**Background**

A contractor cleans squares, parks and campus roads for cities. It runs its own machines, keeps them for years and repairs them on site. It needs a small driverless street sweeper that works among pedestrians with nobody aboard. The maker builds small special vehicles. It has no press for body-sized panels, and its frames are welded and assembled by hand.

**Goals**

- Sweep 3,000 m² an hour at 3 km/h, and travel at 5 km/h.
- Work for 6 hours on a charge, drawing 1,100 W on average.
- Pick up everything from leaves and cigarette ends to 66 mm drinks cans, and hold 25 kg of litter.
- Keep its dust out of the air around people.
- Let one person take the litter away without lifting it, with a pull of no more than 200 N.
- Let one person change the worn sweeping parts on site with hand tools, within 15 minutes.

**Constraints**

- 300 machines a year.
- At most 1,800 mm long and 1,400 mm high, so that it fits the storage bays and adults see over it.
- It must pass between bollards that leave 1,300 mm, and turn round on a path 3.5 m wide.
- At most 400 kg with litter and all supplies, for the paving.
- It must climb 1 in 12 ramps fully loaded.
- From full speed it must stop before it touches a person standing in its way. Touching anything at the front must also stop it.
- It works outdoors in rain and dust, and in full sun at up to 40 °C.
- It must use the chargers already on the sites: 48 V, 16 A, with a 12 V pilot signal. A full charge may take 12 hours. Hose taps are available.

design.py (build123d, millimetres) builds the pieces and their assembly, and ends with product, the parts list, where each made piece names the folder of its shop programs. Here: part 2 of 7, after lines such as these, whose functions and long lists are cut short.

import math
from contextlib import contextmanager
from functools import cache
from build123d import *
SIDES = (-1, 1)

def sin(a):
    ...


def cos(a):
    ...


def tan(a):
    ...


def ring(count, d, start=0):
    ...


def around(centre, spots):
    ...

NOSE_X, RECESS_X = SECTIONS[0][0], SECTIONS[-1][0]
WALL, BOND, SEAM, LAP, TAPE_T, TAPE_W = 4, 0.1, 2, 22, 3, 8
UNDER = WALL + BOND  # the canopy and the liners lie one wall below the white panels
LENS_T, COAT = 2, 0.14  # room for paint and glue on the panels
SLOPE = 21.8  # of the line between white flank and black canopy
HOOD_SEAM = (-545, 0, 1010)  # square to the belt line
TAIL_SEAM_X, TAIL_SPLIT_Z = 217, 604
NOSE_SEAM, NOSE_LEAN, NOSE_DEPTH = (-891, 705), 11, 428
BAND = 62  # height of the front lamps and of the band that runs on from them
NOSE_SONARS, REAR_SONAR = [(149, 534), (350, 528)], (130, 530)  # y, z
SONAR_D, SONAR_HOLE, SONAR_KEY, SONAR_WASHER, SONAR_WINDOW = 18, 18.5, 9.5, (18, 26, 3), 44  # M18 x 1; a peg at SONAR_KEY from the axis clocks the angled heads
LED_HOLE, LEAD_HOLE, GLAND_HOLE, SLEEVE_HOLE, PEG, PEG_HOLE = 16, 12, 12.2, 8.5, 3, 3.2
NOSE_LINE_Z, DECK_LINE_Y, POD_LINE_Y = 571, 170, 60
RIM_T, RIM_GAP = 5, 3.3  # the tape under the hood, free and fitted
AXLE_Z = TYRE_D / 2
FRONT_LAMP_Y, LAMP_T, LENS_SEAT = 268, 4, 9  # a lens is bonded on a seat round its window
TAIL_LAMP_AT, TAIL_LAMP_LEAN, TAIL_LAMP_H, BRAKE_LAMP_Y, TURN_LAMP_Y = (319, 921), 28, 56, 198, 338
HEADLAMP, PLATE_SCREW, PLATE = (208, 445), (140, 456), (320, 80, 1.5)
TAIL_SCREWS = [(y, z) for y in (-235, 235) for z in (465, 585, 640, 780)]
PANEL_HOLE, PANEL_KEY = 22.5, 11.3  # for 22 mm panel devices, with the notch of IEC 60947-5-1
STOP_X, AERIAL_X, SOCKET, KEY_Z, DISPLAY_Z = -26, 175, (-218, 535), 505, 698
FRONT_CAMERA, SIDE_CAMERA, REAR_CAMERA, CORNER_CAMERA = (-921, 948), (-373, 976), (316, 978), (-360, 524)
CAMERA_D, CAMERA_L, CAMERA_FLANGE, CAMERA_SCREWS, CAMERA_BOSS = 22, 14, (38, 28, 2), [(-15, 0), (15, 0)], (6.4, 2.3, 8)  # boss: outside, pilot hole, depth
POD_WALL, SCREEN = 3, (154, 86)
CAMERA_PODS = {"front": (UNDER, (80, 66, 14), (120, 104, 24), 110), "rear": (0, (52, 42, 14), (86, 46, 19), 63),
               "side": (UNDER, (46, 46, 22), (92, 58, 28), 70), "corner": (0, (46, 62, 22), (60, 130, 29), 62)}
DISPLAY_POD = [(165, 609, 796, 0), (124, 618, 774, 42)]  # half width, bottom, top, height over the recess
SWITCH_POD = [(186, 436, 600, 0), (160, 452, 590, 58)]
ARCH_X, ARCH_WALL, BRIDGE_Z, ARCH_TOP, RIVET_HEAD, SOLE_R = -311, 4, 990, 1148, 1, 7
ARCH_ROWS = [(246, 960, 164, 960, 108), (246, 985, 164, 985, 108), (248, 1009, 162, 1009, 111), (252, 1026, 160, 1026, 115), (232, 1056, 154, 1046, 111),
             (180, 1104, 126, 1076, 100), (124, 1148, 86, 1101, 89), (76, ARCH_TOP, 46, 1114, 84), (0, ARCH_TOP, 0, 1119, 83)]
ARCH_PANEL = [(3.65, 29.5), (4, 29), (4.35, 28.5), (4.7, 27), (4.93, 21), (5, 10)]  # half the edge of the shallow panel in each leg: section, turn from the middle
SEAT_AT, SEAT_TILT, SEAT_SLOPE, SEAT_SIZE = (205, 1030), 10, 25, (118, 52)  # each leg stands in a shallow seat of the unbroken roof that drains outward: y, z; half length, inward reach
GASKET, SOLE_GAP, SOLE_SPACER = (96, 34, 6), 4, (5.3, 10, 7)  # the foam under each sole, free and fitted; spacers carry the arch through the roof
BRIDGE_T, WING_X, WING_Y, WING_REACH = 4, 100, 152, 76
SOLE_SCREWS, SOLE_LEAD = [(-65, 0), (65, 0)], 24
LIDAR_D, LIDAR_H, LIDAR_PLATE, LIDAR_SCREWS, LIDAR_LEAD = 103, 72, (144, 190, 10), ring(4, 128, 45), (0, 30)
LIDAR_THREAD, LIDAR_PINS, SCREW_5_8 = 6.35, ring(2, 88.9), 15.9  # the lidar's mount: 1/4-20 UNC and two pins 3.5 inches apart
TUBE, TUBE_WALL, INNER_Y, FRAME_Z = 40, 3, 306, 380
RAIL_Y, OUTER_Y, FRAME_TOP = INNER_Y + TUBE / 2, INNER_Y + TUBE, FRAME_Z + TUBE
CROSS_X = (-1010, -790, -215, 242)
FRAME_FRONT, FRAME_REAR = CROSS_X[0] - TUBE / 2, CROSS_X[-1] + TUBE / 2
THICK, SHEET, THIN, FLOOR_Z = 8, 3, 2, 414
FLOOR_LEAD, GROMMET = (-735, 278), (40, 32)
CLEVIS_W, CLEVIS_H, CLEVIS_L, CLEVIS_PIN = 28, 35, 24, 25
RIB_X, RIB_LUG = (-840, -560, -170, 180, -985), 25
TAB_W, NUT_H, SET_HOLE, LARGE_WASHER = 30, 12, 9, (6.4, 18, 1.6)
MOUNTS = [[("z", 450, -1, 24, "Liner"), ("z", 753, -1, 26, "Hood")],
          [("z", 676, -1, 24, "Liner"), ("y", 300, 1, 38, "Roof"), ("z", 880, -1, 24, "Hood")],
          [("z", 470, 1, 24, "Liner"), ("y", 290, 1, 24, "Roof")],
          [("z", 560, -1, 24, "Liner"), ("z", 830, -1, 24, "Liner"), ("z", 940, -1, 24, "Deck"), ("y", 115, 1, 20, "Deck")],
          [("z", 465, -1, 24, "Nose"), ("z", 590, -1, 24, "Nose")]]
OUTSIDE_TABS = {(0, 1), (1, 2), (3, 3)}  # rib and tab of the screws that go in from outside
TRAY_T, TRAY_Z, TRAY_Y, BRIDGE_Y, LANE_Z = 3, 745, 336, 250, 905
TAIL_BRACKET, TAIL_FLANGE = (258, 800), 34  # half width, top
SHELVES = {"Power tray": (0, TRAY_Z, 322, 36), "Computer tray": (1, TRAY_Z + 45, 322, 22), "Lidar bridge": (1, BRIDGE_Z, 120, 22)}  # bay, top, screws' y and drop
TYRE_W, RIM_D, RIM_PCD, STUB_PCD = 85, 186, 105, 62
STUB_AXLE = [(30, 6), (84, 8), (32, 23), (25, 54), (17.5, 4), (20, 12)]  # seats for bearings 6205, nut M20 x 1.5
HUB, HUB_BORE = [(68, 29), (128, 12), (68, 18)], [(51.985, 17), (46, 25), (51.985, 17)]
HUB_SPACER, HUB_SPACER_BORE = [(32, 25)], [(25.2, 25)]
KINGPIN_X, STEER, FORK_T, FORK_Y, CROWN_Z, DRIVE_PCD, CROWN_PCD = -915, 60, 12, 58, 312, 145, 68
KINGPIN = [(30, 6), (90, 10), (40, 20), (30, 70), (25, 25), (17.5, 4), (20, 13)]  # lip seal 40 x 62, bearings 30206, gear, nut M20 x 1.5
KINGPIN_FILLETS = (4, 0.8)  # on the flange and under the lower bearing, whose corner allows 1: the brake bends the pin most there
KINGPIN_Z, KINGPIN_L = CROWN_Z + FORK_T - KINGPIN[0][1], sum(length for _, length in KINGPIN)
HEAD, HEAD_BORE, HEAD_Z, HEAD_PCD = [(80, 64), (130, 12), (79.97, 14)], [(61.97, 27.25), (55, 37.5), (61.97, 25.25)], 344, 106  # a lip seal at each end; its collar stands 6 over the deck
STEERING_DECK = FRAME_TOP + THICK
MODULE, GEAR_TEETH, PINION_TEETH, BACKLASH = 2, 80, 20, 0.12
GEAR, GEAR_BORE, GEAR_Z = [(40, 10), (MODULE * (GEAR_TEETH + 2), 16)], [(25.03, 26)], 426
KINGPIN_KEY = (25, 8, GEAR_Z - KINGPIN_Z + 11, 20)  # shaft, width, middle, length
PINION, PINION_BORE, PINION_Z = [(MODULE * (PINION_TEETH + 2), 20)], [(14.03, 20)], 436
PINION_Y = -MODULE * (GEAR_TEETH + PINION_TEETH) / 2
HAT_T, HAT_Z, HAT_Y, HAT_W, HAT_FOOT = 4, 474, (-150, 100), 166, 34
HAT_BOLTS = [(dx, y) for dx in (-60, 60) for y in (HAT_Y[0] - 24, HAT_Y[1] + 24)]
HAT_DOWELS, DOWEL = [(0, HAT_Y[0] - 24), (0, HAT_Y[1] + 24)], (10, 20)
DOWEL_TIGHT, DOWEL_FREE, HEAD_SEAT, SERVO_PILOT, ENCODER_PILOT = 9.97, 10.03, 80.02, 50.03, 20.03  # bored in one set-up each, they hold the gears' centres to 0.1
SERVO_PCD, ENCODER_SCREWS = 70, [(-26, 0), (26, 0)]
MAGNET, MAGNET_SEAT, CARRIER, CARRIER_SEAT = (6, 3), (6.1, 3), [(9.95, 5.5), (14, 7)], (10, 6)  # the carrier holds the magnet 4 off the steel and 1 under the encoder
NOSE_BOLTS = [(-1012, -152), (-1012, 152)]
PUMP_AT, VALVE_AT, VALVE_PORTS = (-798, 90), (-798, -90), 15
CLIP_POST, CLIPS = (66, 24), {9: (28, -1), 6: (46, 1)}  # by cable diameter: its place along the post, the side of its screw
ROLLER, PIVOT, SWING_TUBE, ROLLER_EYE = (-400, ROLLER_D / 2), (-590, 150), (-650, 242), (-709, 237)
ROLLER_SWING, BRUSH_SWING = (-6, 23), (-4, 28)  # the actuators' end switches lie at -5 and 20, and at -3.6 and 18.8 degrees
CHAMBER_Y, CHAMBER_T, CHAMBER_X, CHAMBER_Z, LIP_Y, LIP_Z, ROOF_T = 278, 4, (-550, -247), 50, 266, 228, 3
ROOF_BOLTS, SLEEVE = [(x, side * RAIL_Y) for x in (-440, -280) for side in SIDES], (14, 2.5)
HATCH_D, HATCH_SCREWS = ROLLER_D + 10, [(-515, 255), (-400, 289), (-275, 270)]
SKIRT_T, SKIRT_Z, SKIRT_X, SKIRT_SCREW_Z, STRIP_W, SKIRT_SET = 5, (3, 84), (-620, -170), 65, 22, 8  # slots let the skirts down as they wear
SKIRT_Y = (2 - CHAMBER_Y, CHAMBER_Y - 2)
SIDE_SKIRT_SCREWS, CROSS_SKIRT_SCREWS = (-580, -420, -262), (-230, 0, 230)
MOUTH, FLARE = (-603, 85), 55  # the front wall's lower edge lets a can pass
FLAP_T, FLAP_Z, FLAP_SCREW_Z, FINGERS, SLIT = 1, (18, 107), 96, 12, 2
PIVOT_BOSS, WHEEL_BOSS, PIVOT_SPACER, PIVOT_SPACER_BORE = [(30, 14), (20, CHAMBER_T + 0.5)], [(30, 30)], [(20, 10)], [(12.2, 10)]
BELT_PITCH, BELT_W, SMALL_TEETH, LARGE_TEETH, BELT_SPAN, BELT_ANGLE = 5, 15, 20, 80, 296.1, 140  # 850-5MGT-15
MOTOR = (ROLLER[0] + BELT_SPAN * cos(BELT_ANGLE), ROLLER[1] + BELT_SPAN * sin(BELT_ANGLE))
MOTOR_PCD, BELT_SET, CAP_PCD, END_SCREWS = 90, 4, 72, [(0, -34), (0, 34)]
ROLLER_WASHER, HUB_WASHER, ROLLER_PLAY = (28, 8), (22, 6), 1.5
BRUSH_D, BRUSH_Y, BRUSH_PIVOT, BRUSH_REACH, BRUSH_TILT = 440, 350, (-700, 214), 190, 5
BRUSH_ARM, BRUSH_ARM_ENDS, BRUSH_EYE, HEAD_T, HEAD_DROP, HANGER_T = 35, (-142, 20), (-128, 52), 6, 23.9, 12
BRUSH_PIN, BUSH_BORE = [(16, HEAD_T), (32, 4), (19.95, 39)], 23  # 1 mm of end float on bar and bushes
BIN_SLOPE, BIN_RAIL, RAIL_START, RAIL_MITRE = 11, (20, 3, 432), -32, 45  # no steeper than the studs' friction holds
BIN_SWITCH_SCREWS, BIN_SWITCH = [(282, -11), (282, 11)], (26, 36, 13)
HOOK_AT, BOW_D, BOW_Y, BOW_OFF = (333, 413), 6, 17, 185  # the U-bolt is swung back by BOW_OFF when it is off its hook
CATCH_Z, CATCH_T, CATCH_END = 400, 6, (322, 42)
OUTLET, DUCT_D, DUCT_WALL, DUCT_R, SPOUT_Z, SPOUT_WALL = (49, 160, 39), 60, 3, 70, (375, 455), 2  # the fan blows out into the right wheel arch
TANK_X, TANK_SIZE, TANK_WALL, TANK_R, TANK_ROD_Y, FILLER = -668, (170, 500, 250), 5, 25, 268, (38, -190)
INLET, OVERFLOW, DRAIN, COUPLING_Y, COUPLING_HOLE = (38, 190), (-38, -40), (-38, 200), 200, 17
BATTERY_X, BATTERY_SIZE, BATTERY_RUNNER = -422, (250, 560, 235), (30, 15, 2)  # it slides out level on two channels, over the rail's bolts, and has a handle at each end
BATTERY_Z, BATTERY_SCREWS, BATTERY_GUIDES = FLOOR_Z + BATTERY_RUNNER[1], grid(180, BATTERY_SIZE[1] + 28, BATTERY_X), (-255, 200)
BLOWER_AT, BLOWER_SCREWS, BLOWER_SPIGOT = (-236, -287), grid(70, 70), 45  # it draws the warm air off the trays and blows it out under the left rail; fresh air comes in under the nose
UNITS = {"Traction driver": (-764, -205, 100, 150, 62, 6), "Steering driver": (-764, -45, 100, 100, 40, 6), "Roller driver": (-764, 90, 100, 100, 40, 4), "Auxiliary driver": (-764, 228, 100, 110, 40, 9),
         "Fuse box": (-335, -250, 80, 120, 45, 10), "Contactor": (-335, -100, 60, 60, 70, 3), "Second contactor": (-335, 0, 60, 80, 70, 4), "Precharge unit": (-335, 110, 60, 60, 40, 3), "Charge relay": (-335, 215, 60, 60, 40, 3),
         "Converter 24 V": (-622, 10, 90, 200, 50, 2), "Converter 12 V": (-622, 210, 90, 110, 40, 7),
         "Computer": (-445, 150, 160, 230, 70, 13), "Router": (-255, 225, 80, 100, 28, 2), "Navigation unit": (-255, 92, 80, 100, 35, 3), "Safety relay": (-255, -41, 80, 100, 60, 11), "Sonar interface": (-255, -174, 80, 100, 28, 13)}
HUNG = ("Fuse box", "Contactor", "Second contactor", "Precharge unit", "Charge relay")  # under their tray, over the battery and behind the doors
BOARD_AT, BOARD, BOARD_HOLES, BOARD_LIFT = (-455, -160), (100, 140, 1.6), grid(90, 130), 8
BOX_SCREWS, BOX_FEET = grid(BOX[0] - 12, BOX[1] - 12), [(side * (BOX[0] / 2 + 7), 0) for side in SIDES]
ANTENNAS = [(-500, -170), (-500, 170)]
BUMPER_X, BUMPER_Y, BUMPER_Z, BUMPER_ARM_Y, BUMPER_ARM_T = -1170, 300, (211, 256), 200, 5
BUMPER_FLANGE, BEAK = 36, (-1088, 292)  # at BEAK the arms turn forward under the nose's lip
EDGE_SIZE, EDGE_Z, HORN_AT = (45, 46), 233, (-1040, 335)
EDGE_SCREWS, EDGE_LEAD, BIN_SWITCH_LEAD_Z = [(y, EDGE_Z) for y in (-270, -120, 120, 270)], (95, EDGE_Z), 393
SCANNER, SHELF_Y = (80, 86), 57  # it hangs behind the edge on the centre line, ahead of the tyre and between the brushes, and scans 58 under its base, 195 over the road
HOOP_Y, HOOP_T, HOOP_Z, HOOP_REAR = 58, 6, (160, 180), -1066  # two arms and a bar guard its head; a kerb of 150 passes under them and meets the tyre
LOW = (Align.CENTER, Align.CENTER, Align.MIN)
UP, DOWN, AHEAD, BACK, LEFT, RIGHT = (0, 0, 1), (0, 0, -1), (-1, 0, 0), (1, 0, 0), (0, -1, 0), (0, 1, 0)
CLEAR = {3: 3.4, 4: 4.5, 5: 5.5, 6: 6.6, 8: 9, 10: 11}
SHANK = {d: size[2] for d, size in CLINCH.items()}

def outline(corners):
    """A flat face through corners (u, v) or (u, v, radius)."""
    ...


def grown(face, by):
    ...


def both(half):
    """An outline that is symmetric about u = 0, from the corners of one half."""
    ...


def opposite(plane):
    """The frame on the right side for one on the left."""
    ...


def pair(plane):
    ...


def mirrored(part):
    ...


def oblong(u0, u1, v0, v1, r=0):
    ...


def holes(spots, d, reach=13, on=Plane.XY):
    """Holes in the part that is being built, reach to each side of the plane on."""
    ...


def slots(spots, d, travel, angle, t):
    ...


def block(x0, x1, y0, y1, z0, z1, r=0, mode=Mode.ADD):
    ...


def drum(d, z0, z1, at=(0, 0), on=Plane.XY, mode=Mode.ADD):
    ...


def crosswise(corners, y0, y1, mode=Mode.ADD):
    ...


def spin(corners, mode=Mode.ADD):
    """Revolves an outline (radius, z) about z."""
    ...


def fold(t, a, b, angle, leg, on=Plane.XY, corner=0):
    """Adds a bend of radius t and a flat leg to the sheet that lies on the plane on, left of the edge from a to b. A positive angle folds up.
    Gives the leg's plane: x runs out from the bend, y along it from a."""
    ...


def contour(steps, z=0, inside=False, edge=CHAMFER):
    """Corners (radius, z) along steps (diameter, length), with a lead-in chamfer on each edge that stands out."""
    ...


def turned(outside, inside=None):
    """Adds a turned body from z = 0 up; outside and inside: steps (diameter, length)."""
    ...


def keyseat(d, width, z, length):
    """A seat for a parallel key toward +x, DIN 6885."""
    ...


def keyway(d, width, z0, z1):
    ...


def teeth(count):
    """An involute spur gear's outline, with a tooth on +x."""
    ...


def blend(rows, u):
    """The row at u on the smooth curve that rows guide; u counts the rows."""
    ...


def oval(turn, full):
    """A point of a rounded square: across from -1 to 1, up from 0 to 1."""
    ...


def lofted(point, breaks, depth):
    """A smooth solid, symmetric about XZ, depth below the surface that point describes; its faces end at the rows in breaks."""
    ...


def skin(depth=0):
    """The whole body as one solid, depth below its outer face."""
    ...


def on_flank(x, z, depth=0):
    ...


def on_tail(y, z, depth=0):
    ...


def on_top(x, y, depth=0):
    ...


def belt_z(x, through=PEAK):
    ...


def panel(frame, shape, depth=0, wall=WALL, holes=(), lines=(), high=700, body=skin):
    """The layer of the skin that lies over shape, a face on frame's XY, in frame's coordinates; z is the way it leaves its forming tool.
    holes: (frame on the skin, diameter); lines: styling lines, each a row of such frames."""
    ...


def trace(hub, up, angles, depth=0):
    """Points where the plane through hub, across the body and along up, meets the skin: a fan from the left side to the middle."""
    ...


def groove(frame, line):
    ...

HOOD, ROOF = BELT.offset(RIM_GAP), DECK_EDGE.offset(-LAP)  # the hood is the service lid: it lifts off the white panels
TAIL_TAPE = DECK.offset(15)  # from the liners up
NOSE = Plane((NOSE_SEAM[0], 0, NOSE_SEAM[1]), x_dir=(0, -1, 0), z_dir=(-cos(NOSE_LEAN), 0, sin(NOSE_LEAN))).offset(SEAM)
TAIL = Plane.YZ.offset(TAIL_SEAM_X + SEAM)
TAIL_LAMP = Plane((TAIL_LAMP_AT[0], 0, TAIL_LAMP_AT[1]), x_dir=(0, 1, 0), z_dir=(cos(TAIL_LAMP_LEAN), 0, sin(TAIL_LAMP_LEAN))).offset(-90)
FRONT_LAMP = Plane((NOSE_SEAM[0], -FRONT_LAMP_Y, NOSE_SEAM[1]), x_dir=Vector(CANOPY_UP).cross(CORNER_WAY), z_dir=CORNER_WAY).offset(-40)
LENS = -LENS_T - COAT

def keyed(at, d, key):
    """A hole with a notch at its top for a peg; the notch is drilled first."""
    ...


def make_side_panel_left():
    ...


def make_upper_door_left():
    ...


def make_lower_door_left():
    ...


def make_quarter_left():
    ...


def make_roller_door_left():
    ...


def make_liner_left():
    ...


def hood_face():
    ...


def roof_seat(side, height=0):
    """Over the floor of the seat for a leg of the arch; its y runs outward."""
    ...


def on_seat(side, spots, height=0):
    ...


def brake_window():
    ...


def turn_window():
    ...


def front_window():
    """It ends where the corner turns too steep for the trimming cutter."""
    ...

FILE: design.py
def lens(frame, shape, reach):
    """A lamp's lens on the skin, within reach of frame; its edges have 1 degree of draft."""
    local = frame.location.inverse()
    with BuildPart() as shell:
        extrude(grown(shape, 0.75 * reach * tan(1)), reach, dir=UP, taper=1)
        add(skin(LENS).moved(local), mode=Mode.INTERSECT, clean=False)
        add(skin(LENS + LENS_T).moved(local), mode=Mode.SUBTRACT, clean=False)
    return shell.part


def front_lens_corners():
    """From the nose seam round the corner, under the belt line."""
    corners = []
    for drop in (1.5, BAND):
        back = NOSE_SEAM[0] - 3 - drop * tan(NOSE_LEAN)
        fan = trace((NOSE_SEAM[0], 0, NOSE_SEAM[1] - drop), (-cos(SLOPE), 0, -sin(SLOPE)), (34.5 if drop < BAND else 37.5,))
        corners += [on_flank(back, belt_z(back, NOSE_SEAM) - drop).origin, fan[0]][::1 if corners else -1]
    return [tuple(FRONT_LAMP.to_local_coords(p))[:2] for p in corners]


def front_lens_face():
    return outline([(*corner, 4) for corner in front_lens_corners()])


@cache
def make_front_lens_left():
    return lens(FRONT_LAMP, front_lens_face(), 270)


def brake_lens_face():
    return oblong(-BRAKE_LAMP_Y, BRAKE_LAMP_Y, -TAIL_LAMP_H / 2, TAIL_LAMP_H / 2, 2)


@cache
def make_brake_lens():
    return lens(TAIL_LAMP, brake_lens_face(), 105)


def turn_lens_face():
    inner, half = -BRAKE_LAMP_Y - 1, TAIL_LAMP_H / 2
    return outline([(inner, -half, 2), (inner, half, 2), (-TURN_LAMP_Y, half, 30), (-TURN_LAMP_Y, -half, 18)])


@cache
def make_turn_lens_left():
    return lens(TAIL_LAMP, turn_lens_face(), 105)


def lamp(frame, window):
    """A flexible, potted LED strip that fills its window right behind the lens."""
    return panel(frame, grown(window, -BOND), BOND, LAMP_T)


@cache
def make_red_lamp():
    return lamp(TAIL, brake_window())


@cache
def make_turn_lamp_left():
    return lamp(TAIL, turn_window())


@cache
def make_front_lamp_left():
    return lamp(NOSE, front_window())


RECESS = Plane.YZ.offset(RECESS_X)


@cache
def pod_body(which, depth=0):
    """A flat-topped hump on the floor of the rear recess, with rounded edges; it runs on below the floor."""
    (w0, b0, t0, _), (w1, b1, t1, high) = {"display": DISPLAY_POD, "switch": SWITCH_POD}[which]
    sections = []
    for z in (-15, high - depth):
        inset = lambda low, top: low + (top - low) * z / high - math.copysign(depth, low - top) * math.hypot(1, (top - low) / high)
        sections.append(oblong(-inset(w0, w1), inset(w0, w1), inset(b0, b1), inset(t0, t1), 20 - depth).moved(Location((0, 0, z))))
    with BuildPart() as hump:
        loft(sections, ruled=True)
        fillet(hump.edges().group_by(Axis.Z)[-1], 10 - depth)
    return hump.part


def rear_pod(which):
    add(pod_body(which))
    add(pod_body(which, POD_WALL), mode=Mode.SUBTRACT)
    split(bisect_by=Plane.XY.offset(COAT))


def screen_face():
    return oblong(-SCREEN[0] / 2, SCREEN[0] / 2, DISPLAY_Z - SCREEN[1] / 2, DISPLAY_Z + SCREEN[1] / 2, 4)


@cache
def make_display_pod():
    with BuildPart() as pod:
        rear_pod("display")
        extrude(screen_face(), 60, mode=Mode.SUBTRACT)
    return pod.part


def on_switch_pod(y, z):
    return Plane(RECESS.location * Pos(y, z, SWITCH_POD[1][3]))


def tail_sonars():
    return [on_switch_pod(side * REAR_SONAR[0], REAR_SONAR[1]) for side in SIDES]


def switch_pod_holes():
    return [*keyed(on_switch_pod(0, KEY_Z), PANEL_HOLE, PANEL_KEY), *[(at, SONAR_HOLE) for at in tail_sonars()]]


def switch_pod_lines():
    return [[on_switch_pod(side * POD_LINE_Y, z) for z in SWITCH_POD[1][1:3]] for side in SIDES]


@cache
def make_switch_pod():
    with BuildPart() as pod:
        rear_pod("switch")
        for at, d in switch_pod_holes():
            holes([(at.origin.Y, at.origin.Z)], d, 70)
        add([groove(RECESS, line) for line in switch_pod_lines()], mode=Mode.SUBTRACT)
    return pod.part


def camera_frames():
    """The face of each left or middle camera pod, z looking out."""
    side, corner, down = on_flank(*SIDE_CAMERA, UNDER), on_tail(*CORNER_CAMERA), Vector(0, -cos(12), -sin(12))
    return {"front": Plane((FRONT_CAMERA[0], 0, FRONT_CAMERA[1]), x_dir=(0, -1, 0), z_dir=AHEAD), "rear": Plane((REAR_CAMERA[0], 0, REAR_CAMERA[1]), x_dir=(0, 1, 0), z_dir=BACK),
            "side": Plane(side.origin + down * 27, x_dir=BACK, z_dir=down), "corner": corner.offset(21)}


def camera_hump(which, inset=0):
    """From the camera's face back to the root; inset below its outer face."""
    _, face, root, length = CAMERA_PODS[which]
    sections = []
    for z in (-length - inset, -inset):
        w, h, r = (a + (a - b) * z / length for a, b in zip(face, root))
        sections.append(oblong(inset - w / 2, w / 2 - inset, inset - h / 2, h / 2 - inset, r - inset).moved(Location((0, 0, z))))
    with BuildPart() as hump:
        loft(sections, ruled=True)
        fillet(hump.edges().group_by(Axis.Z)[-1], 5 - inset)
    return hump.part


def camera_pod(which):
    with BuildPart() as pod:
        add(camera_hump(which))
        add(camera_hump(which, POD_WALL), mode=Mode.SUBTRACT)
        boss, pilot, deep = CAMERA_BOSS
        with Locations(*[(u, v, -deep) for u, v in CAMERA_SCREWS]):
            Cone(boss / 2, boss / 2 + 0.2, deep - 1, align=LOW)
        holes(CAMERA_SCREWS, pilot, deep)
        holes([(0, 0)], CAMERA_D + 0.2, POD_WALL + 1)
        add(skin(CAMERA_PODS[which][0] - BOND / 2).moved(camera_frames()[which].location.inverse()), mode=Mode.SUBTRACT, clean=False)
    return pod.part


@cache
def make_front_camera_pod():
    return camera_pod("front")


@cache
def make_rear_camera_pod():
    return camera_pod("rear")


@cache
def make_side_camera_pod_left():
    return camera_pod("side")


@cache
def make_corner_camera_pod_left():
    return camera_pod("corner")


ARCH = Plane((ARCH_X, 0, 0), x_dir=(0, 1, 0), z_dir=UP)
ARCH_SECTIONS = [(-a, b, -c, d, half) for a, b, c, d, half in ARCH_ROWS] + ARCH_ROWS[-2::-1]


def arch_point(u, turn):
    outer_y, outer_z, inner_y, inner_z, half = blend(ARCH_SECTIONS, u)
    across, up = oval(turn, 4.5)
    return Vector(inner_y + (outer_y - inner_y) * up, -across * half, inner_z + (outer_z - inner_z) * up)


@cache
def arch_body(depth=0):
    ridge, eave = (roof_seat(1, SOLE_GAP + depth).from_local_coords((0, v)) for v in (-200, 80))
    with BuildPart() as body:
        add(lofted(arch_point, (0, len(ARCH_SECTIONS) - 1), depth), clean=False)
        crosswise(both([(ridge.Y, ridge.Z), (eave.Y, eave.Z), (eave.Y, ARCH_ROWS[0][1] - 10)]), -150, 150, Mode.SUBTRACT)
        fillet(body.faces().filter_by(GeomType.PLANE).edges(), SOLE_R - depth)
    return body.part


def arch_holes():
    """(frame, diameter) in the arch's coordinates."""
    seats = [*[(at, 7) for side in SIDES for at in on_seat(side, SOLE_SCREWS, SOLE_GAP)], (roof_seat(1, SOLE_GAP), SOLE_LEAD)]
    sole = [(Plane(ARCH.location.inverse() * at.location * Rot(180, 0, 0)), d) for at, d in seats]
    return sole + [(Plane((y, -x, ARCH_TOP)), d) for (x, y), d in [*[(at, 7) for at in LIDAR_SCREWS], ((0, 0), LED_HOLE), (LIDAR_LEAD, LED_HOLE)]]


def arch_lines():
    """The mould opens fore and aft, so each leg's sunk panel is a routed outline"""
    def frame(u, turn):
        along, around = arch_point(u + 1e-4, turn) - arch_point(u - 1e-4, turn), arch_point(u, turn + 0.01) - arch_point(u, turn - 0.01)
        return Plane(arch_point(u, turn), z_dir=along.cross(around))
    edge = [(u, 180 - turn) for u, turn in ARCH_PANEL] + [(u, 180 + turn) for u, turn in ARCH_PANEL[::-1]]
    return [[frame(u, turn) for u, turn in edge], [frame(len(ARCH_SECTIONS) - 1 - u, turn) for u, turn in edge]]


@cache
def make_arch():
    with BuildPart() as arch:
        add(arch_body(), clean=False)
        add(arch_body(ARCH_WALL), mode=Mode.SUBTRACT, clean=False)
        add([Solid.make_cylinder(d / 2, 12, at.offset(-10)) for at, d in arch_holes()] + [groove(Plane.XY, line) for line in arch_lines()], mode=Mode.SUBTRACT, clean=False)
    return arch.part


def gasket_corners():
    return [(u * GASKET[0], v * GASKET[1], 28) for u, v in ((-1, -1), (1, -1), (1, 1), (-1, 1))]


@cache
def make_arch_gasket():
    """Drawn unsqueezed."""
    with BuildPart() as gasket:
        extrude(outline(gasket_corners()), GASKET[2])
        holes(SOLE_SCREWS, SOLE_SPACER[1] + 2)
        holes([(0, 0)], SOLE_LEAD)
    return gasket.part


# Foam tape in the seams that face the rain, drawn unsqueezed
@cache
def make_hood_tape():
    edge = HOOD.to_local_coords(Vector(HOOD_SEAM)).Y + SEAM / 2
    return panel(HOOD, oblong(-500, 500, edge - TAPE_T, edge), UNDER + 0.5, TAPE_W)


@cache
def make_rim_tape():
    return panel(HOOD.offset(-RIM_T), grown(hood_face(), -1), 0.5, TAPE_W, high=RIM_T)


@cache
def make_tail_tape():
    return panel(TAIL_TAPE, oblong(-500, 500, TAIL_SEAM_X, TAIL_SEAM_X + TAPE_T), 0.5, TAPE_W)


@cache
def make_lidar_plate():
    with BuildPart() as plate:
        block(-LIDAR_PLATE[0] / 2, LIDAR_PLATE[0] / 2, -LIDAR_PLATE[1] / 2, LIDAR_PLATE[1] / 2, 0, LIDAR_PLATE[2], 25)
        holes([(0, 0)], 7)
        holes(LIDAR_PINS, 3.97)
        holes(LIDAR_SCREWS, CLEAR[5])
        holes([LIDAR_LEAD], LED_HOLE)
    return plate.part


@cache
def make_number_plate():
    with BuildPart() as plate:
        block(-PLATE[0] / 2, PLATE[0] / 2, HEADLAMP[1] - PLATE[1] / 2, HEADLAMP[1] + PLATE[1] / 2, 0, PLATE[2], 10)
        holes([(side * PLATE_SCREW[0], PLATE_SCREW[1]) for side in SIDES], CLEAR[6])
    return plate.part


# Right-hand pieces
@cache
def make_side_panel_right():
    return mirrored(make_side_panel_left())


@cache
def make_upper_door_right():
    return mirrored(make_upper_door_left())


@cache
def make_lower_door_right():
    return mirrored(make_lower_door_left())


@cache
def make_quarter_right():
    return mirrored(make_quarter_left())


@cache
def make_roller_door_right():
    return mirrored(make_roller_door_left())


@cache
def make_liner_right():
    return mirrored(make_liner_left())


@cache
def make_front_lens_right():
    return mirrored(make_front_lens_left())


@cache
def make_turn_lens_right():
    return mirrored(make_turn_lens_left())


@cache
def make_turn_lamp_right():
    return mirrored(make_turn_lamp_left())


@cache
def make_front_lamp_right():
    return mirrored(make_front_lamp_left())


@cache
def make_side_camera_pod_right():
    return mirrored(make_side_camera_pod_left())


@cache
def make_corner_camera_pod_right():
    return mirrored(make_corner_camera_pod_left())


# ---- Frame. Upright plates are drawn in the product's x and z, ribs in its y and z
def box_tube(length, size=TUBE, wall=TUBE_WALL):
    block(-size / 2, size / 2, -size / 2, size / 2, 0, length, 2 * wall)
    block(wall - size / 2, size / 2 - wall, wall - size / 2, size / 2 - wall, 0, length, wall, Mode.SUBTRACT)


@cache
def make_rail():
    with BuildPart() as rail:
        box_tube(FRAME_REAR - FRAME_FRONT)
        holes([(x - FRAME_FRONT, 0) for x, y in ROOF_BOLTS if y > 0], SLEEVE[0] + 0.25, TUBE, Plane.ZX)
    return rail.part


@cache
def make_rail_sleeve():
    with BuildPart() as sleeve:
        drum(SLEEVE[0], 0, TUBE)
        holes([(0, 0)], SLEEVE[0] - 2 * SLEEVE[1], TUBE + 1)
    return sleeve.part


@cache
def make_cross_member():
    with BuildPart() as member:
        box_tube(2 * INNER_Y)
    return member.part


@cache
def make_tail_member():
    with BuildPart() as member:
        box_tube(2 * INNER_Y)
        holes([(0, INNER_Y + COUPLING_Y)], COUPLING_HOLE, TUBE, Plane.YZ)
        holes([(FRAME_Z + TUBE / 2 - BIN_SWITCH_LEAD_Z, INNER_Y)], SLEEVE_HOLE, TUBE, Plane.YZ)
    return member.part


@cache
def make_wheel_plate():
    with BuildPart() as plate:
        extrude(outline([(-200, FRAME_Z), (-200, 320, 20), (-55, 90, 30), (55, 90, 30), (180, 320, 20), (180, FRAME_Z)]), THICK)
        holes([(0, AXLE_Z)], STUB_AXLE[0][0] + 0.3)
        holes([(x, AXLE_Z + z) for x, z in ring(4, STUB_PCD, 45)], 8)
    return plate.part


@cache
def make_bin_rail():
    with BuildPart() as rail:
        leg, t, length = BIN_RAIL
        extrude(outline([(0, 0), (leg, 0), (leg, t), (t, t), (t, leg), (0, leg)]), length)
        run = leg * tan(RAIL_MITRE)
        extrude(outline([(0, 0), (leg, run), (leg, length - run), (0, length)]).moved(Plane.XZ.location), leg, dir=(0, 1, 0), mode=Mode.INTERSECT)
    return rail.part


@cache
def make_hanger():
    x, z = BRUSH_PIVOT
    with BuildPart() as hanger:
        extrude(outline([(x - 55, FRAME_TOP - 10), (x - 23, z - 26, 22), (x + 26, z - 26, 22), (x + 30, FRAME_TOP - 10)]), HANGER_T)
        holes([BRUSH_PIVOT], BRUSH_PIN[0][0] + 0.4)
    return hanger.part


def unit_screws(x, y, width):
    return [(x, y + side * (width / 2 + 7)) for side in SIDES]


@cache
def make_steering_plate():
    with BuildPart() as plate:
        block(FRAME_FRONT + 7, CROSS_X[1] + 13, -200, 200, 0, THICK, 10)
        holes([(KINGPIN_X, 0)], HEAD_SEAT)
        holes(around((KINGPIN_X, 0), HAT_DOWELS), DOWEL_TIGHT)
        holes([(KINGPIN_X + x, y) for x, y in ring(4, HEAD_PCD, 45)], CLEAR[8])
        holes([(KINGPIN_X + x, y) for x, y in HAT_BOLTS], 6)
        holes(NOSE_BOLTS, 6)
        holes(unit_screws(*PUMP_AT, 120) + unit_screws(*VALVE_AT, 40), 4)
        holes([(KINGPIN_X, PINION_Y)], HUB_WASHER[0] + 2)
    return plate.part


@cache
def make_floor_plate():
    with BuildPart() as plate:
        block(CROSS_X[1] + TUBE / 2, CROSS_X[2] - TUBE / 2, -INNER_Y, INNER_Y, 0, SHEET, 8)
        holes([(TANK_X, side * TANK_ROD_Y) for side in SIDES], CLEAR[8])
        holes([(FLOOR_LEAD[0], side * FLOOR_LEAD[1]) for side in SIDES], GROMMET[0])
        holes(around((TANK_X, 0), (OVERFLOW, DRAIN)), 44)
        block(BATTERY_X - 65, BATTERY_X + 65, 25 - INNER_Y, INNER_Y - 25, -1, 4, 20, Mode.SUBTRACT)
        block(CROSS_X[2] - 70, CROSS_X[2] - 35, 25 - INNER_Y, INNER_Y - 25, -1, 4, 15, Mode.SUBTRACT)
    return plate.part


@cache
def make_battery_runner():
    width, leg, t = BATTERY_RUNNER
    with BuildPart() as runner:
        extrude(outline(both([(width / 2, 0), (width / 2, leg), (width / 2 - t, leg), (width / 2 - t, t)])), 2 * INNER_Y)
        holes([(INNER_Y + y, 0) for x, y in BATTERY_SCREWS if x < BATTERY_X], SHANK[6], t + 1, Plane.ZX)
    return runner.part


@cache
def make_clevis():
    with BuildPart() as clevis:
        half = CLEVIS_W / 2
        extrude(outline([(0, -half), (CLEVIS_H, -half), (CLEVIS_H, 3 - half), (3, 3 - half), (3, half - 3), (CLEVIS_H, half - 3), (CLEVIS_H, half), (0, half)]), CLEVIS_L / 2, both=True)
        holes([(CLEVIS_PIN, 0)], 6.2, CLEVIS_W, Plane.XZ)
    return clevis.part


@cache
def mount(rib, k):
    """On the left: the panel's inner face where tab k of a rib holds it."""
    how, value, way, reach, held = MOUNTS[rib][k]
    x = RIB_X[rib] + (SHEET if way < 0 else 0) + way * reach
    depth = WALL + (0 if held in ("Deck", "Nose") else UNDER)
    for _ in range(3):
        at = on_flank(x, value, depth) if how == "z" else on_top(x, -value, depth)
        x += RIB_X[rib] + (SHEET if way < 0 else 0) + way * reach - at.offset(-NUT_H - BOND).origin.X
    return at


def mounts(held, sides=SIDES, outside=False):
    tabs = [(rib, k) for rib, row in enumerate(MOUNTS) for k, tab in enumerate(row) if tab[4] == held and ((rib, k) in OUTSIDE_TABS) == outside]
    return [pair(mount(*tab))[side > 0] for tab in tabs for side in sides]


def rib_tab(rib, seat, way):
    """A tab that lies under the nut at seat: the ends of its root, the bend's angle and the screw's distance from the bend."""
    normal, point = seat.z_dir, seat.offset(-NUT_H - BOND).origin
    out, leg = Vector(0, normal.Y, normal.Z).normalized(), ((Vector(BACK) - normal * normal.X) * way).normalized()
    angle = leg.get_angle(out)
    reach, setback = (point.X - RIB_X[rib] - (SHEET if way < 0 else 0)) / leg.X, 2 * SHEET * tan(angle / 2)
    root = point - leg * reach - out * setback
    root, out = Vector(root.Y, root.Z), Vector(out.Y, out.Z)
    along = Vector(-out.Y, out.X) * (TAB_W / 2)
    return root - along, root + along, out, way * angle, reach - setback


def tab_run(a, b, out):
    """The corners of a plate's edge round the root of a tab."""
    return [a - out * 7 - (b - a) * 0.2, a - out * 7, a, b, b - out * 7, b - out * 7 + (b - a) * 0.2]


def fold_tab(a, b, angle, reach, hole):
    holes([(reach, TAB_W / 2)], hole, 5, fold(SHEET, a, b, angle, reach + 12, corner=5))


def rib_foot(edge):
    return [(INNER_Y, FRAME_TOP), (OUTER_Y + 0.5, FRAME_TOP), (OUTER_Y + 0.5, FRAME_TOP - RIB_LUG), (OUTER_Y + 12, FRAME_TOP - RIB_LUG), (OUTER_Y + 12, FRAME_TOP), (edge, FRAME_TOP)]

def rib(number):
    tabs = [(*rib_tab(number, seat, m[2]), (number, k) in OUTSIDE_TABS) for k, m in enumerate(MOUNTS[number]) for seat in pair(mount(number, k))]
    edge = [Vector(-p.Y, p.Z) for p in trace((RIB_X[number], 0, 640), UP, (-12, 8, 24, 36, 46, 58, 72), 42)]
    runs = [[p] for p in edge if all((p - (a + b) / 2).length > 48 for a, b, *_ in tabs)] + [tab_run(a, b, out) for a, b, out, *_ in tabs if a.X > 0]
    outer = [(p.X, p.Y) for run in sorted(runs, key=lambda run: math.atan2(run[0].Y - 640, run[0].X)) for p in run]
    top = outer[-1][1] - (70 if number else 50)
    half = [(140, top, 120), (INNER_Y - (30 if number == 0 else 10), min(top - 90, 850), 150), (INNER_Y, 700), *rib_foot(outer[0][0]), *outer]
    with BuildPart() as part:
        extrude(outline(both(half)), SHEET)
        for a, b, _, angle, reach, outside in tabs:
            fold_tab(a, b, angle, reach, SHANK[6] if outside else SET_HOLE)
        for bay, top, y, drop in SHELVES.values():
            if number in (bay, bay + 1):
                holes([(side * y, top - drop) for side in SIDES], CLEAR[5] if top == BRIDGE_Z else SHANK[5], 4)
    return part.part


@cache
def make_front_rib():
    return rib(0)


@cache
def make_second_rib():
    return rib(1)


@cache
def make_third_rib():
    return rib(2)


@cache
def make_rear_rib():
    return rib(3)


@cache
def make_nose_post_right():
    tabs = [rib_tab(4, opposite(mount(4, k)), m[2]) for k, m in enumerate(MOUNTS[4])]
    outer = [(p.X, p.Y) for a, b, out, *_ in tabs for p in tab_run(a, b, out)]
    with BuildPart() as post:
        extrude(outline([(outer[-1][0] - 30, outer[-1][1] + 4, 8), *rib_foot(outer[0][0]), *outer, (outer[-1][0], outer[-1][1] + 4)]), SHEET)
        for a, b, _, angle, reach in tabs:
            fold_tab(a, b, angle, reach, SET_HOLE)
    return post.part


@cache
def make_nose_post_left():
    return mirrored(make_nose_post_right())


@cache
def make_bumper():
    """The middle of its flange runs on as the scanner's shelf."""
    (low, top), reach = BUMPER_Z, SCANNER[0]
    with BuildPart() as bumper:
        extrude(outline(both([(BUMPER_Y, low, 6), (BUMPER_Y, top - 2 * SHEET)])), SHEET)
        flange = fold(SHEET, (BUMPER_Y, top - 2 * SHEET), (-BUMPER_Y, top - 2 * SHEET), 90, BUMPER_FLANGE, corner=6)
        extrude(oblong(0, reach, BUMPER_Y - SHELF_Y, BUMPER_Y + SHELF_Y, 8).moved(flange.location), SHEET, dir=flange.z_dir)
        holes(unit_screws(reach / 2, BUMPER_Y, SCANNER[0]), SHANK[4], 5, flange)
        holes(EDGE_SCREWS, CLEAR[5])
        holes([EDGE_LEAD], SLEEVE_HOLE)
    return bumper.part


def beak():
    """The corners of an arm's upper edge, from under the nose's lip to the bumper's flange."""
    foot, top = BUMPER_X + 2 * SHEET, BUMPER_Z[1]
    return [(*BEAK, 10), (foot + 18, top + 12), (foot, top)]


@cache
def make_bumper_arm():
    rear = CROSS_X[0] + TUBE / 2
    with BuildPart() as arm:
        extrude(outline([(BEAK[0] + 12, BUMPER_Z[1], 6), (rear, FRAME_Z - 20, 15), (rear, FRAME_Z), (FRAME_FRONT, FRAME_Z), (FRAME_FRONT, FRAME_Z + 20), (FRAME_FRONT - 20, FRAME_Z + 20, 10), *beak()]), BUMPER_ARM_T)
        holes([HORN_AT], CLEAR[8])
    return arm.part


@cache
def make_guard_arm():
    """From the cross member down between nose and fork, through the scan plane behind the fields, and forward beside the scanner's head."""
    (low, high), front, root = HOOP_Z, BEAK[0], (FRAME_Z + 4, FRAME_TOP - 4)
    with BuildPart() as arm:
        extrude(outline([(BUMPER_X, low), (HOOP_REAR, low, 10), (HOOP_REAR, root[0], 6), (FRAME_FRONT, root[0]), (FRAME_FRONT, root[1]), (front, root[1], 30), *beak(),
                         (BUMPER_X + 3 * SHEET + BUMPER_FLANGE, BUMPER_Z[1]), (front, BUMPER_Z[0], 10), (front, high, 8), (BUMPER_X, high)]), HOOP_T)
    return arm.part


@cache
def make_guard_bar():
    half = HOOP_Y + 2 * HOOP_T
    with BuildPart() as bar:
        block(-half, half, *HOOP_Z, 0, THICK, 3)
    return bar.part


def tray(name, t, half, hole=CLEAR[5]):
    """A shelf between two ribs, its top on z = 0, with a flange down along each."""
    bay, _, bolt_y, drop = SHELVES[name]
    x0, x1 = RIB_X[bay] + SHEET + 2 * t, RIB_X[bay + 1] - 2 * t
    under = Plane.XY.offset(-t)
    block(x0, x1, -half, half, -t, 0)
    for a, b in (((x1, -half), (x1, half)), ((x0, half), (x0, -half))):
        holes([(drop - 2 * t, half + side * bolt_y) for side in SIDES], hole, 5, fold(t, a, b, -90, drop + 12 - 2 * t, under, 5))


def tray_units(bay):
    return {name: size for name, size in UNITS.items() if RIB_X[bay] < size[0] < RIB_X[bay + 1]}


def tray_screws(bay, hung=False):
    spots = [at for name, (x, y, _, width, *_) in tray_units(bay).items() if (name in HUNG) == hung for at in unit_screws(x, y, width)]
    return spots + (around(BOARD_AT, BOX_FEET) + around(BLOWER_AT, BLOWER_SCREWS) if bay and not hung else [])


@cache
def make_power_tray():
    with BuildPart() as shelf:
        tray("Power tray", TRAY_T, TRAY_Y)
        holes(tray_screws(0), SHANK[4])
    return shelf.part


@cache
def make_computer_tray():
    with BuildPart() as shelf:
        tray("Computer tray", TRAY_T, TRAY_Y)
        holes(tray_screws(1) + tray_screws(1, hung=True), SHANK[4])
        holes([BLOWER_AT], DUCT_D + 2)
    return shelf.part


@cache
def make_lidar_bridge():
    """A wing rises on each side to back the roof under a sole of the arch."""
    t, under = BRIDGE_T, roof_seat(1, -WALL)
    rise = -under.to_local_coords(Vector(ARCH_X, WING_Y + 3 * t, BRIDGE_Z + t)).Z / cos(SEAT_TILT) - 2 * t / cos(SEAT_TILT)
    with BuildPart() as bridge:
        tray("Lidar bridge", t, BRIDGE_Y, SHANK[5])
        holes(ANTENNAS, PANEL_HOLE)
        block(-460, -230, -95, 95, -5, 1, 30, Mode.SUBTRACT)
        for side in SIDES:
            block(ARCH_X - WING_X - t, ARCH_X + WING_X + t, *sorted((side * (WING_Y - t), side * (BRIDGE_Y + 1))), -5, 1, mode=Mode.SUBTRACT)
            block(ARCH_X - WING_X, ARCH_X + WING_X, *sorted((side * (WING_Y - t), side * WING_Y)), -t, 0)
            wall = fold(t, (ARCH_X + side * WING_X, side * WING_Y), (ARCH_X - side * WING_X, side * WING_Y), 90, rise, Plane.XY.offset(-t))
            fold(t, (rise, 0), (rise, 2 * WING_X), -90 - SEAT_TILT, WING_REACH, wall, 20)
            seat = Plane(Pos(0, 0, -BRIDGE_Z) * roof_seat(side, -WALL).location)
            holes(SOLE_SCREWS, CLEAR[5], t + 1, seat)
            if side > 0:
                holes([(0, 0)], GLAND_HOLE, t + 1, seat)
    return bridge.part


@cache
def make_controller_board():
    with BuildPart() as board:
        block(-BOARD[0] / 2, BOARD[0] / 2, -BOARD[1] / 2, BOARD[1] / 2, 0, BOARD[2], 3)
        holes(BOARD_HOLES, 3.2)
    return board.part


@cache
def make_nose_bracket():
    front = NOSE_X + WALL + 2 * SHEET
    with BuildPart() as bracket:
        block(front, NOSE_BOLTS[0][0] + 12, -165, 165, 0, SHEET)
        block(-1060, NOSE_BOLTS[0][0] + 40, -110, 110, -1, 4, 15, Mode.SUBTRACT)
        leg = fold(SHEET, (front, 165), (front, -165), 90, 42, corner=6)
        holes([(PLATE_SCREW[1] - STEERING_DECK - 2 * SHEET, 165 + side * PLATE_SCREW[0]) for side in SIDES], SHANK[6], 5, leg)
        holes(NOSE_BOLTS, CLEAR[6])
    return bracket.part


@cache
def make_tail_bracket():
    """Each leg has a flange that stands on the tail member."""
    (half, top), low = TAIL_BRACKET, FRAME_TOP + 2 * SHEET
    edge, foot = half - 2 * SHEET, half - 5 * SHEET
    with BuildPart() as bracket:
        extrude(outline(both([(foot, low), (foot, low + 4), (foot + 4, low + 4), (foot + 4, FRAME_TOP), (edge, FRAME_TOP), (edge, top)])), SHEET)
        fold(SHEET, (-foot, low), (foot, low), -90, 32)
        for side in SIDES:
            fold(SHEET, *[(side * edge, FRAME_TOP), (side * edge, top)][::side], -90, TAIL_FLANGE, corner=3)
        block(-170, 170, 460, 765, -1, 4, 30, Mode.SUBTRACT)
        holes(TAIL_SCREWS, SHANK[5])
        holes([SOCKET], 44)
    return bracket.part


@cache
def make_catch():
    x, y = CATCH_END
    with BuildPart() as catch:
        extrude(outline([(FRAME_REAR, -y - 8), (x, -y, 8), (x, y, 8), (FRAME_REAR, y + 8)]), CATCH_T)
        holes(BIN_SWITCH_SCREWS, 4)
    return catch.part


@cache
def make_catch_hook():
    """Lies on the catch and round its end; the latch's bow hangs in its throat."""
    (x, z), r, end, top = HOOK_AT, BOW_D / 2 + 0.3, CATCH_END[0], CATCH_Z + CATCH_T
    seat = z - BOW_D / 2
    with BuildPart() as hook:
        extrude(outline([(end - 32, top), (end, top), (end, CATCH_Z - 2), (x + 10, CATCH_Z - 2, 10), (x + 10, z + 6, 2), (x + r, z + 6, 2), (x + r, seat, r), (x - r, seat, r), (x - r, z + 8, 3), (end - 32, top + 6, 3)]), THICK)
    return hook.part


# ---- Rear wheels
@cache
def make_stub_axle():
    with BuildPart() as axle:
        turned(STUB_AXLE)
        holes(ring(4, STUB_PCD, 45), CLEAR[8], 16)
    return axle.part


@cache
def make_wheel_hub():
    with BuildPart() as hub:
        turned(HUB, HUB_BORE)
        holes(ring(6, RIM_PCD), 8, 50)
    return hub.part


@cache
def make_hub_spacer():
    with BuildPart() as spacer:
        turned(HUB_SPACER, HUB_SPACER_BORE)
    return spacer.part


# ---- Steering
@cache
def make_fork_crown():
    with BuildPart() as crown:
        extrude(outline([(-75, 115, 10), (-75, -10, 40), (-35, -55, 30), (35, -55, 30), (75, -10, 40), (75, 115, 10)]), FORK_T)
        holes([(0, 0)], KINGPIN[0][0] + 0.4)
        holes(ring(4, CROWN_PCD, 45), 8)
    return crown.part


@cache
def make_fork_leg():
    with BuildPart() as leg:
        extrude(outline([(-68, CROWN_Z), (-88, AXLE_Z + 20), (-88, AXLE_Z - 88, 87), (88, AXLE_Z - 88, 87), (88, AXLE_Z + 20), (68, CROWN_Z)]), FORK_T)
        holes([(0, AXLE_Z)], 112)
        holes([(x, AXLE_Z + z) for x, z in ring(6, DRIVE_PCD)], CLEAR[8])
    return leg.part


@cache
def make_fork_gusset():
    with BuildPart() as gusset:
        extrude(outline([(0, -10), (10, 0), (40, 0), (40, -10), (10, -75), (0, -75)]), THICK)
    return gusset.part


def clip_screw(d):
    along, side = CLIPS[d]
    return along + side * (d / 2 + 8.5), 0


@cache
def make_clip_post():
    with BuildPart() as post:
        block(0, CLIP_POST[0], -CLIP_POST[1] / 2, CLIP_POST[1] / 2, 0, THICK)
        holes([clip_screw(d) for d in CLIPS], 5)
    return post.part


def kingpin_roots():
    """The corner (radius, z) at the foot of the seal's seat and of the bearings' seat, and its fillet."""
    return {(KINGPIN[k][0] / 2, sum(length for _, length in KINGPIN[:k])): size for k, size in enumerate(KINGPIN_FILLETS, 2)}


@cache
def make_kingpin():
    with BuildPart() as pin:
        turned(KINGPIN)
        for (_, z), size in kingpin_roots().items():
            fillet(pin.edges().filter_by(GeomType.CIRCLE).filter_by_position(Axis.Z, z - 0.1, z + 0.1).sort_by(SortBy.RADIUS)[0], size)
        holes(ring(4, CROWN_PCD, 45), CLEAR[8], 18)
        keyseat(*KINGPIN_KEY)
        drum(CARRIER_SEAT[0], KINGPIN_L - CARRIER_SEAT[1], KINGPIN_L, mode=Mode.SUBTRACT)
    return pin.part


@cache
def make_magnet_carrier():
    top = sum(length for _, length in CARRIER)
    with BuildPart() as carrier:
        turned(CARRIER)
        drum(MAGNET_SEAT[0], top - MAGNET_SEAT[1], top, mode=Mode.SUBTRACT)
    return carrier.part


@cache
def make_steering_head():
    with BuildPart() as head:
        turned(HEAD, HEAD_BORE)
        holes(ring(4, HEAD_PCD, 45), 8, 80)
    return head.part


def gear_hub():
    """Corners (radius, z); the chamfer leads it into the upper lip seal."""
    return contour(GEAR[:1], edge=1)[:2] + [(GEAR[0][0] / 2, GEAR[0][1])]


@cache
def make_steering_gear():
    with BuildPart() as gear:
        extrude(teeth(GEAR_TEETH).moved(Location((0, 0, GEAR[0][1]))), GEAR[1][1])
        spin([(0, 0), *gear_hub(), (0, GEAR[0][1])])
        holes([(0, 0)], GEAR_BORE[0][0], 30)
        keyway(25, 8, 0, 30)
    return gear.part


@cache
def make_steering_pinion():
    with BuildPart() as pinion:
        extrude(teeth(PINION_TEETH), PINION[0][1])
        holes([(0, 0)], PINION_BORE[0][0], 30)
        keyway(14, 5, 0, 30)
    return pinion.part


@cache
def make_servo_bridge():
    """Carries servo and encoder, and guards the gears on all sides."""
    t, high, half = HAT_T, HAT_Z + HAT_T - STEERING_DECK, HAT_W / 2
    with BuildPart() as bridge:
        block(-half, half, HAT_Y[0] + 2 * t, HAT_Y[1] - 2 * t, high - t, high)
        for side, y in zip(SIDES, HAT_Y):
            wall = fold(t, (side * half, y - side * 2 * t), (-side * half, y - side * 2 * t), -90, high - 4 * t, Plane.XY.offset(high - t))
            fold(t, (high - 4 * t, 0), (high - 4 * t, HAT_W), 90, HAT_FOOT, wall, 6)
        for side in SIDES:
            ends = [(side * half, HAT_Y[0] + 3 * t), (side * half, HAT_Y[1] - 3 * t)][::side]
            fold(t, *ends, -90, high - 3 * t, Plane.XY.offset(high - t), 4)
        holes(HAT_BOLTS, CLEAR[6], 6)
        holes(HAT_DOWELS, DOWEL_FREE, 6)
        top = Plane.XY.offset(high)
        holes([(0, PINION_Y)], SERVO_PILOT, 6, top)
        holes([(x, PINION_Y + y) for x, y in ring(4, SERVO_PCD, 45)], CLEAR[5], 6, top)
        holes([(0, 0)], ENCODER_PILOT, 6, top)
        holes(ENCODER_SCREWS, 4, 6, top)
    return bridge.part


# ---- Roller chamber and swing frame
def swung(point, angle):
    """A point (x, z) of the swing frame when the roller is lifted by angle."""
    x, z = point[0] - PIVOT[0], point[1] - PIVOT[1]
    return PIVOT[0] + x * cos(angle) - z * sin(angle), PIVOT[1] + x * sin(angle) + z * cos(angle)


CHAMBER_TOP = FRAME_Z - ROOF_T


@cache
def make_chamber_side():
    front, rear = CHAMBER_X
    with BuildPart() as plate:
        extrude(outline([(-614, CHAMBER_Z, 8), (rear, CHAMBER_Z), (rear, CHAMBER_TOP), (-475, CHAMBER_TOP), (front - 12, 265, 20), (front - 12, 190, 15), (-614, 172, 18)]), CHAMBER_T)
        holes([ROLLER], HATCH_D)
        holes([PIVOT], PIVOT_BOSS[1][0] + 0.4)
        holes([(x, SKIRT_SCREW_Z) for x in SIDE_SKIRT_SCREWS[::2]], CLEAR[8])
        holes(HATCH_SCREWS, 6)
    return plate.part


@cache
def make_roller_hatch():
    """Shuts the opening through which the roller is changed."""
    front, rear = CHAMBER_X[0] - 6, CHAMBER_X[1]
    with BuildPart() as hatch:
        extrude(outline([(SKIRT_X[0] + 10, CHAMBER_Z, 4), (rear, CHAMBER_Z, 4), (rear, 300, 10), (-505, 300, 30), (front, 240, 30), (front, 90, 10), (SKIRT_X[0] + 10, 90, 4)]), THIN)
        with BuildSketch():
            SlotArc(Edge.make_three_point_arc(*[swung(ROLLER, a) for a in (ROLLER_SWING[0], 0, ROLLER_SWING[1])]), 36)
        extrude(amount=THIN, mode=Mode.SUBTRACT)
        holes(HATCH_SCREWS, CLEAR[6])
        holes([(x, SKIRT_SCREW_Z) for x in SIDE_SKIRT_SCREWS], SHANK[4])
    return hatch.part


@cache
def make_chamber_front():
    """Leans back over the roller, and flares forward below it so that the flap swings clear of the bristles."""
    knee, angle, bends = 258, 40, 3 * SHEET
    lip = STRIP_W + 2
    flare = (CHAMBER_X[0] - MOUTH[0] - bends * (1 - cos(FLARE))) / sin(FLARE)
    waist = MOUTH[1] + lip + bends * sin(FLARE) + flare * cos(FLARE)
    with BuildPart() as wall:
        block(-CHAMBER_Y, CHAMBER_Y, waist, knee, 0, SHEET)
        fold(SHEET, (CHAMBER_Y, knee), (-CHAMBER_Y, knee), angle, (CHAMBER_TOP - knee - 2 * SHEET * sin(angle)) / cos(angle))
        slope = fold(SHEET, (-CHAMBER_Y, waist), (CHAMBER_Y, waist), -FLARE, flare)
        edge = fold(SHEET, (flare, 0), (flare, 2 * CHAMBER_Y), FLARE, lip, slope)
        holes([(MOUTH[1] + lip - FLAP_SCREW_Z, CHAMBER_Y + y) for y in CROSS_SKIRT_SCREWS], SHANK[4], 5, edge)
    return wall.part


@cache
def make_chamber_rear():
    with BuildPart() as wall:
        block(-CHAMBER_Y, CHAMBER_Y, CHAMBER_Z, LIP_Z - 10, 0, SHEET)
        block(-LIP_Y, LIP_Y, LIP_Z - 10, LIP_Z, 0, SHEET)
        fold(SHEET, (LIP_Y, LIP_Z), (-LIP_Y, LIP_Z), 105, 30, corner=5)
        holes([(y, SKIRT_SCREW_Z) for y in CROSS_SKIRT_SCREWS], SHANK[4])
    return wall.part


@cache
def make_chamber_roof():
    with BuildPart() as roof:
        block(-470, CHAMBER_X[1], -OUTER_Y, OUTER_Y, 0, ROOF_T, 6)
        block(CHAMBER_X[1], CROSS_X[2] - 5, -CHAMBER_Y - CHAMBER_T, CHAMBER_Y + CHAMBER_T, 0, ROOF_T)  # it passes between the bin's rails
        holes(ROOF_BOLTS, CLEAR[8])
    return roof.part


def boss(steps, d=10):
    with BuildPart() as part:
        turned(steps)
        holes([(0, 0)], d, 30)
    return part.part


@cache
def make_pivot_boss():
    return boss(PIVOT_BOSS)


@cache
def make_pivot_spacer():
    """Locates the swing frame on the drive side; the idler side floats on a longer shoulder."""
    with BuildPart() as spacer:
        turned(PIVOT_SPACER, PIVOT_SPACER_BORE)
    return spacer.part


def strip_corners(u0, u1, v0, v1):
    return [(u0, v0, 3), (u1, v0, 3), (u1, v1, 3), (u0, v1, 3)]


def strip(u0, u1, screws):
    with BuildPart() as part:
        extrude(outline(strip_corners(u0, u1, SKIRT_SCREW_Z - STRIP_W / 2, SKIRT_SCREW_Z + STRIP_W / 2)), SHEET)
        holes([(u, SKIRT_SCREW_Z) for u in screws], CLEAR[4])
    return part.part


def skirt(span, screws):
    with BuildPart() as part:
        extrude(outline(strip_corners(*span, *SKIRT_Z)), SKIRT_T)
        slots([(u, SKIRT_SCREW_Z + SKIRT_SET / 2) for u in screws], CLEAR[5], SKIRT_SET, 90, SKIRT_T)
    return part.part


@cache
def make_side_skirt():
    return skirt(SKIRT_X, SIDE_SKIRT_SCREWS)


@cache
def make_cross_skirt():
    return skirt(SKIRT_Y, CROSS_SKIRT_SCREWS)


def flap_corners():
    (left, right), (low, top), root = SKIRT_Y, FLAP_Z, MOUTH[1] - 3
    cuts = [left + k * (right - left) / FINGERS for k in range(1, FINGERS)]
    slits = [corner for u in cuts for corner in ((u - SLIT / 2, low, 3), (u - SLIT / 2, root, 0.9), (u + SLIT / 2, root, 0.9), (u + SLIT / 2, low, 3))]
    return [(left, low, 3), *slits, (right, low, 3), (right, top, 3), (left, top, 3)]


@cache
def make_litter_flap():
    """Leaves and butts pass under its fingers; a can pushes them aside."""
    with BuildPart() as flap:
        extrude(outline(flap_corners()), FLAP_T)
        holes([(y, FLAP_SCREW_Z) for y in CROSS_SKIRT_SCREWS], CLEAR[4])
    return flap.part


@cache
def make_side_strip():
    return strip(SKIRT_X[0] + 10, CHAMBER_X[1], SIDE_SKIRT_SCREWS)


@cache
def make_cross_strip():
    return strip(5 - CHAMBER_Y, CHAMBER_Y - 5, CROSS_SKIRT_SCREWS)


def roller_end():
    """The corners of a plate round the roller's bearing."""
    return [(ROLLER[0] + 46, ROLLER[1] - 50, 42), (ROLLER[0] + 46, ROLLER[1] + 46, 42)]


def bearing_holes():
    holes([ROLLER], 42)
    holes(around(ROLLER, ring(3, CAP_PCD, 60)), 6)


@cache
def make_drive_arm():
    with BuildPart() as arm:
        extrude(outline([(PIVOT[0] - 22, PIVOT[1] - 26, 20), *roller_end(), (-550, 205, 40), (MOTOR[0] + 48, MOTOR[1] + 46, 15), (-682, MOTOR[1] + 46, 15), (-682, 186, 15)]), THICK)
        holes([PIVOT], 14)
        bearing_holes()
        slots([MOTOR], 50.5, 2 * BELT_SET, BELT_ANGLE, THICK)
        slots(around(MOTOR, ring(4, MOTOR_PCD, 45)), CLEAR[6], 2 * BELT_SET, BELT_ANGLE, THICK)
        holes([(at.X, at.Z) for at in points_on(guard_place(), *[(*spot, 0) for spot in guard_screws()])], 5)
    return arm.part
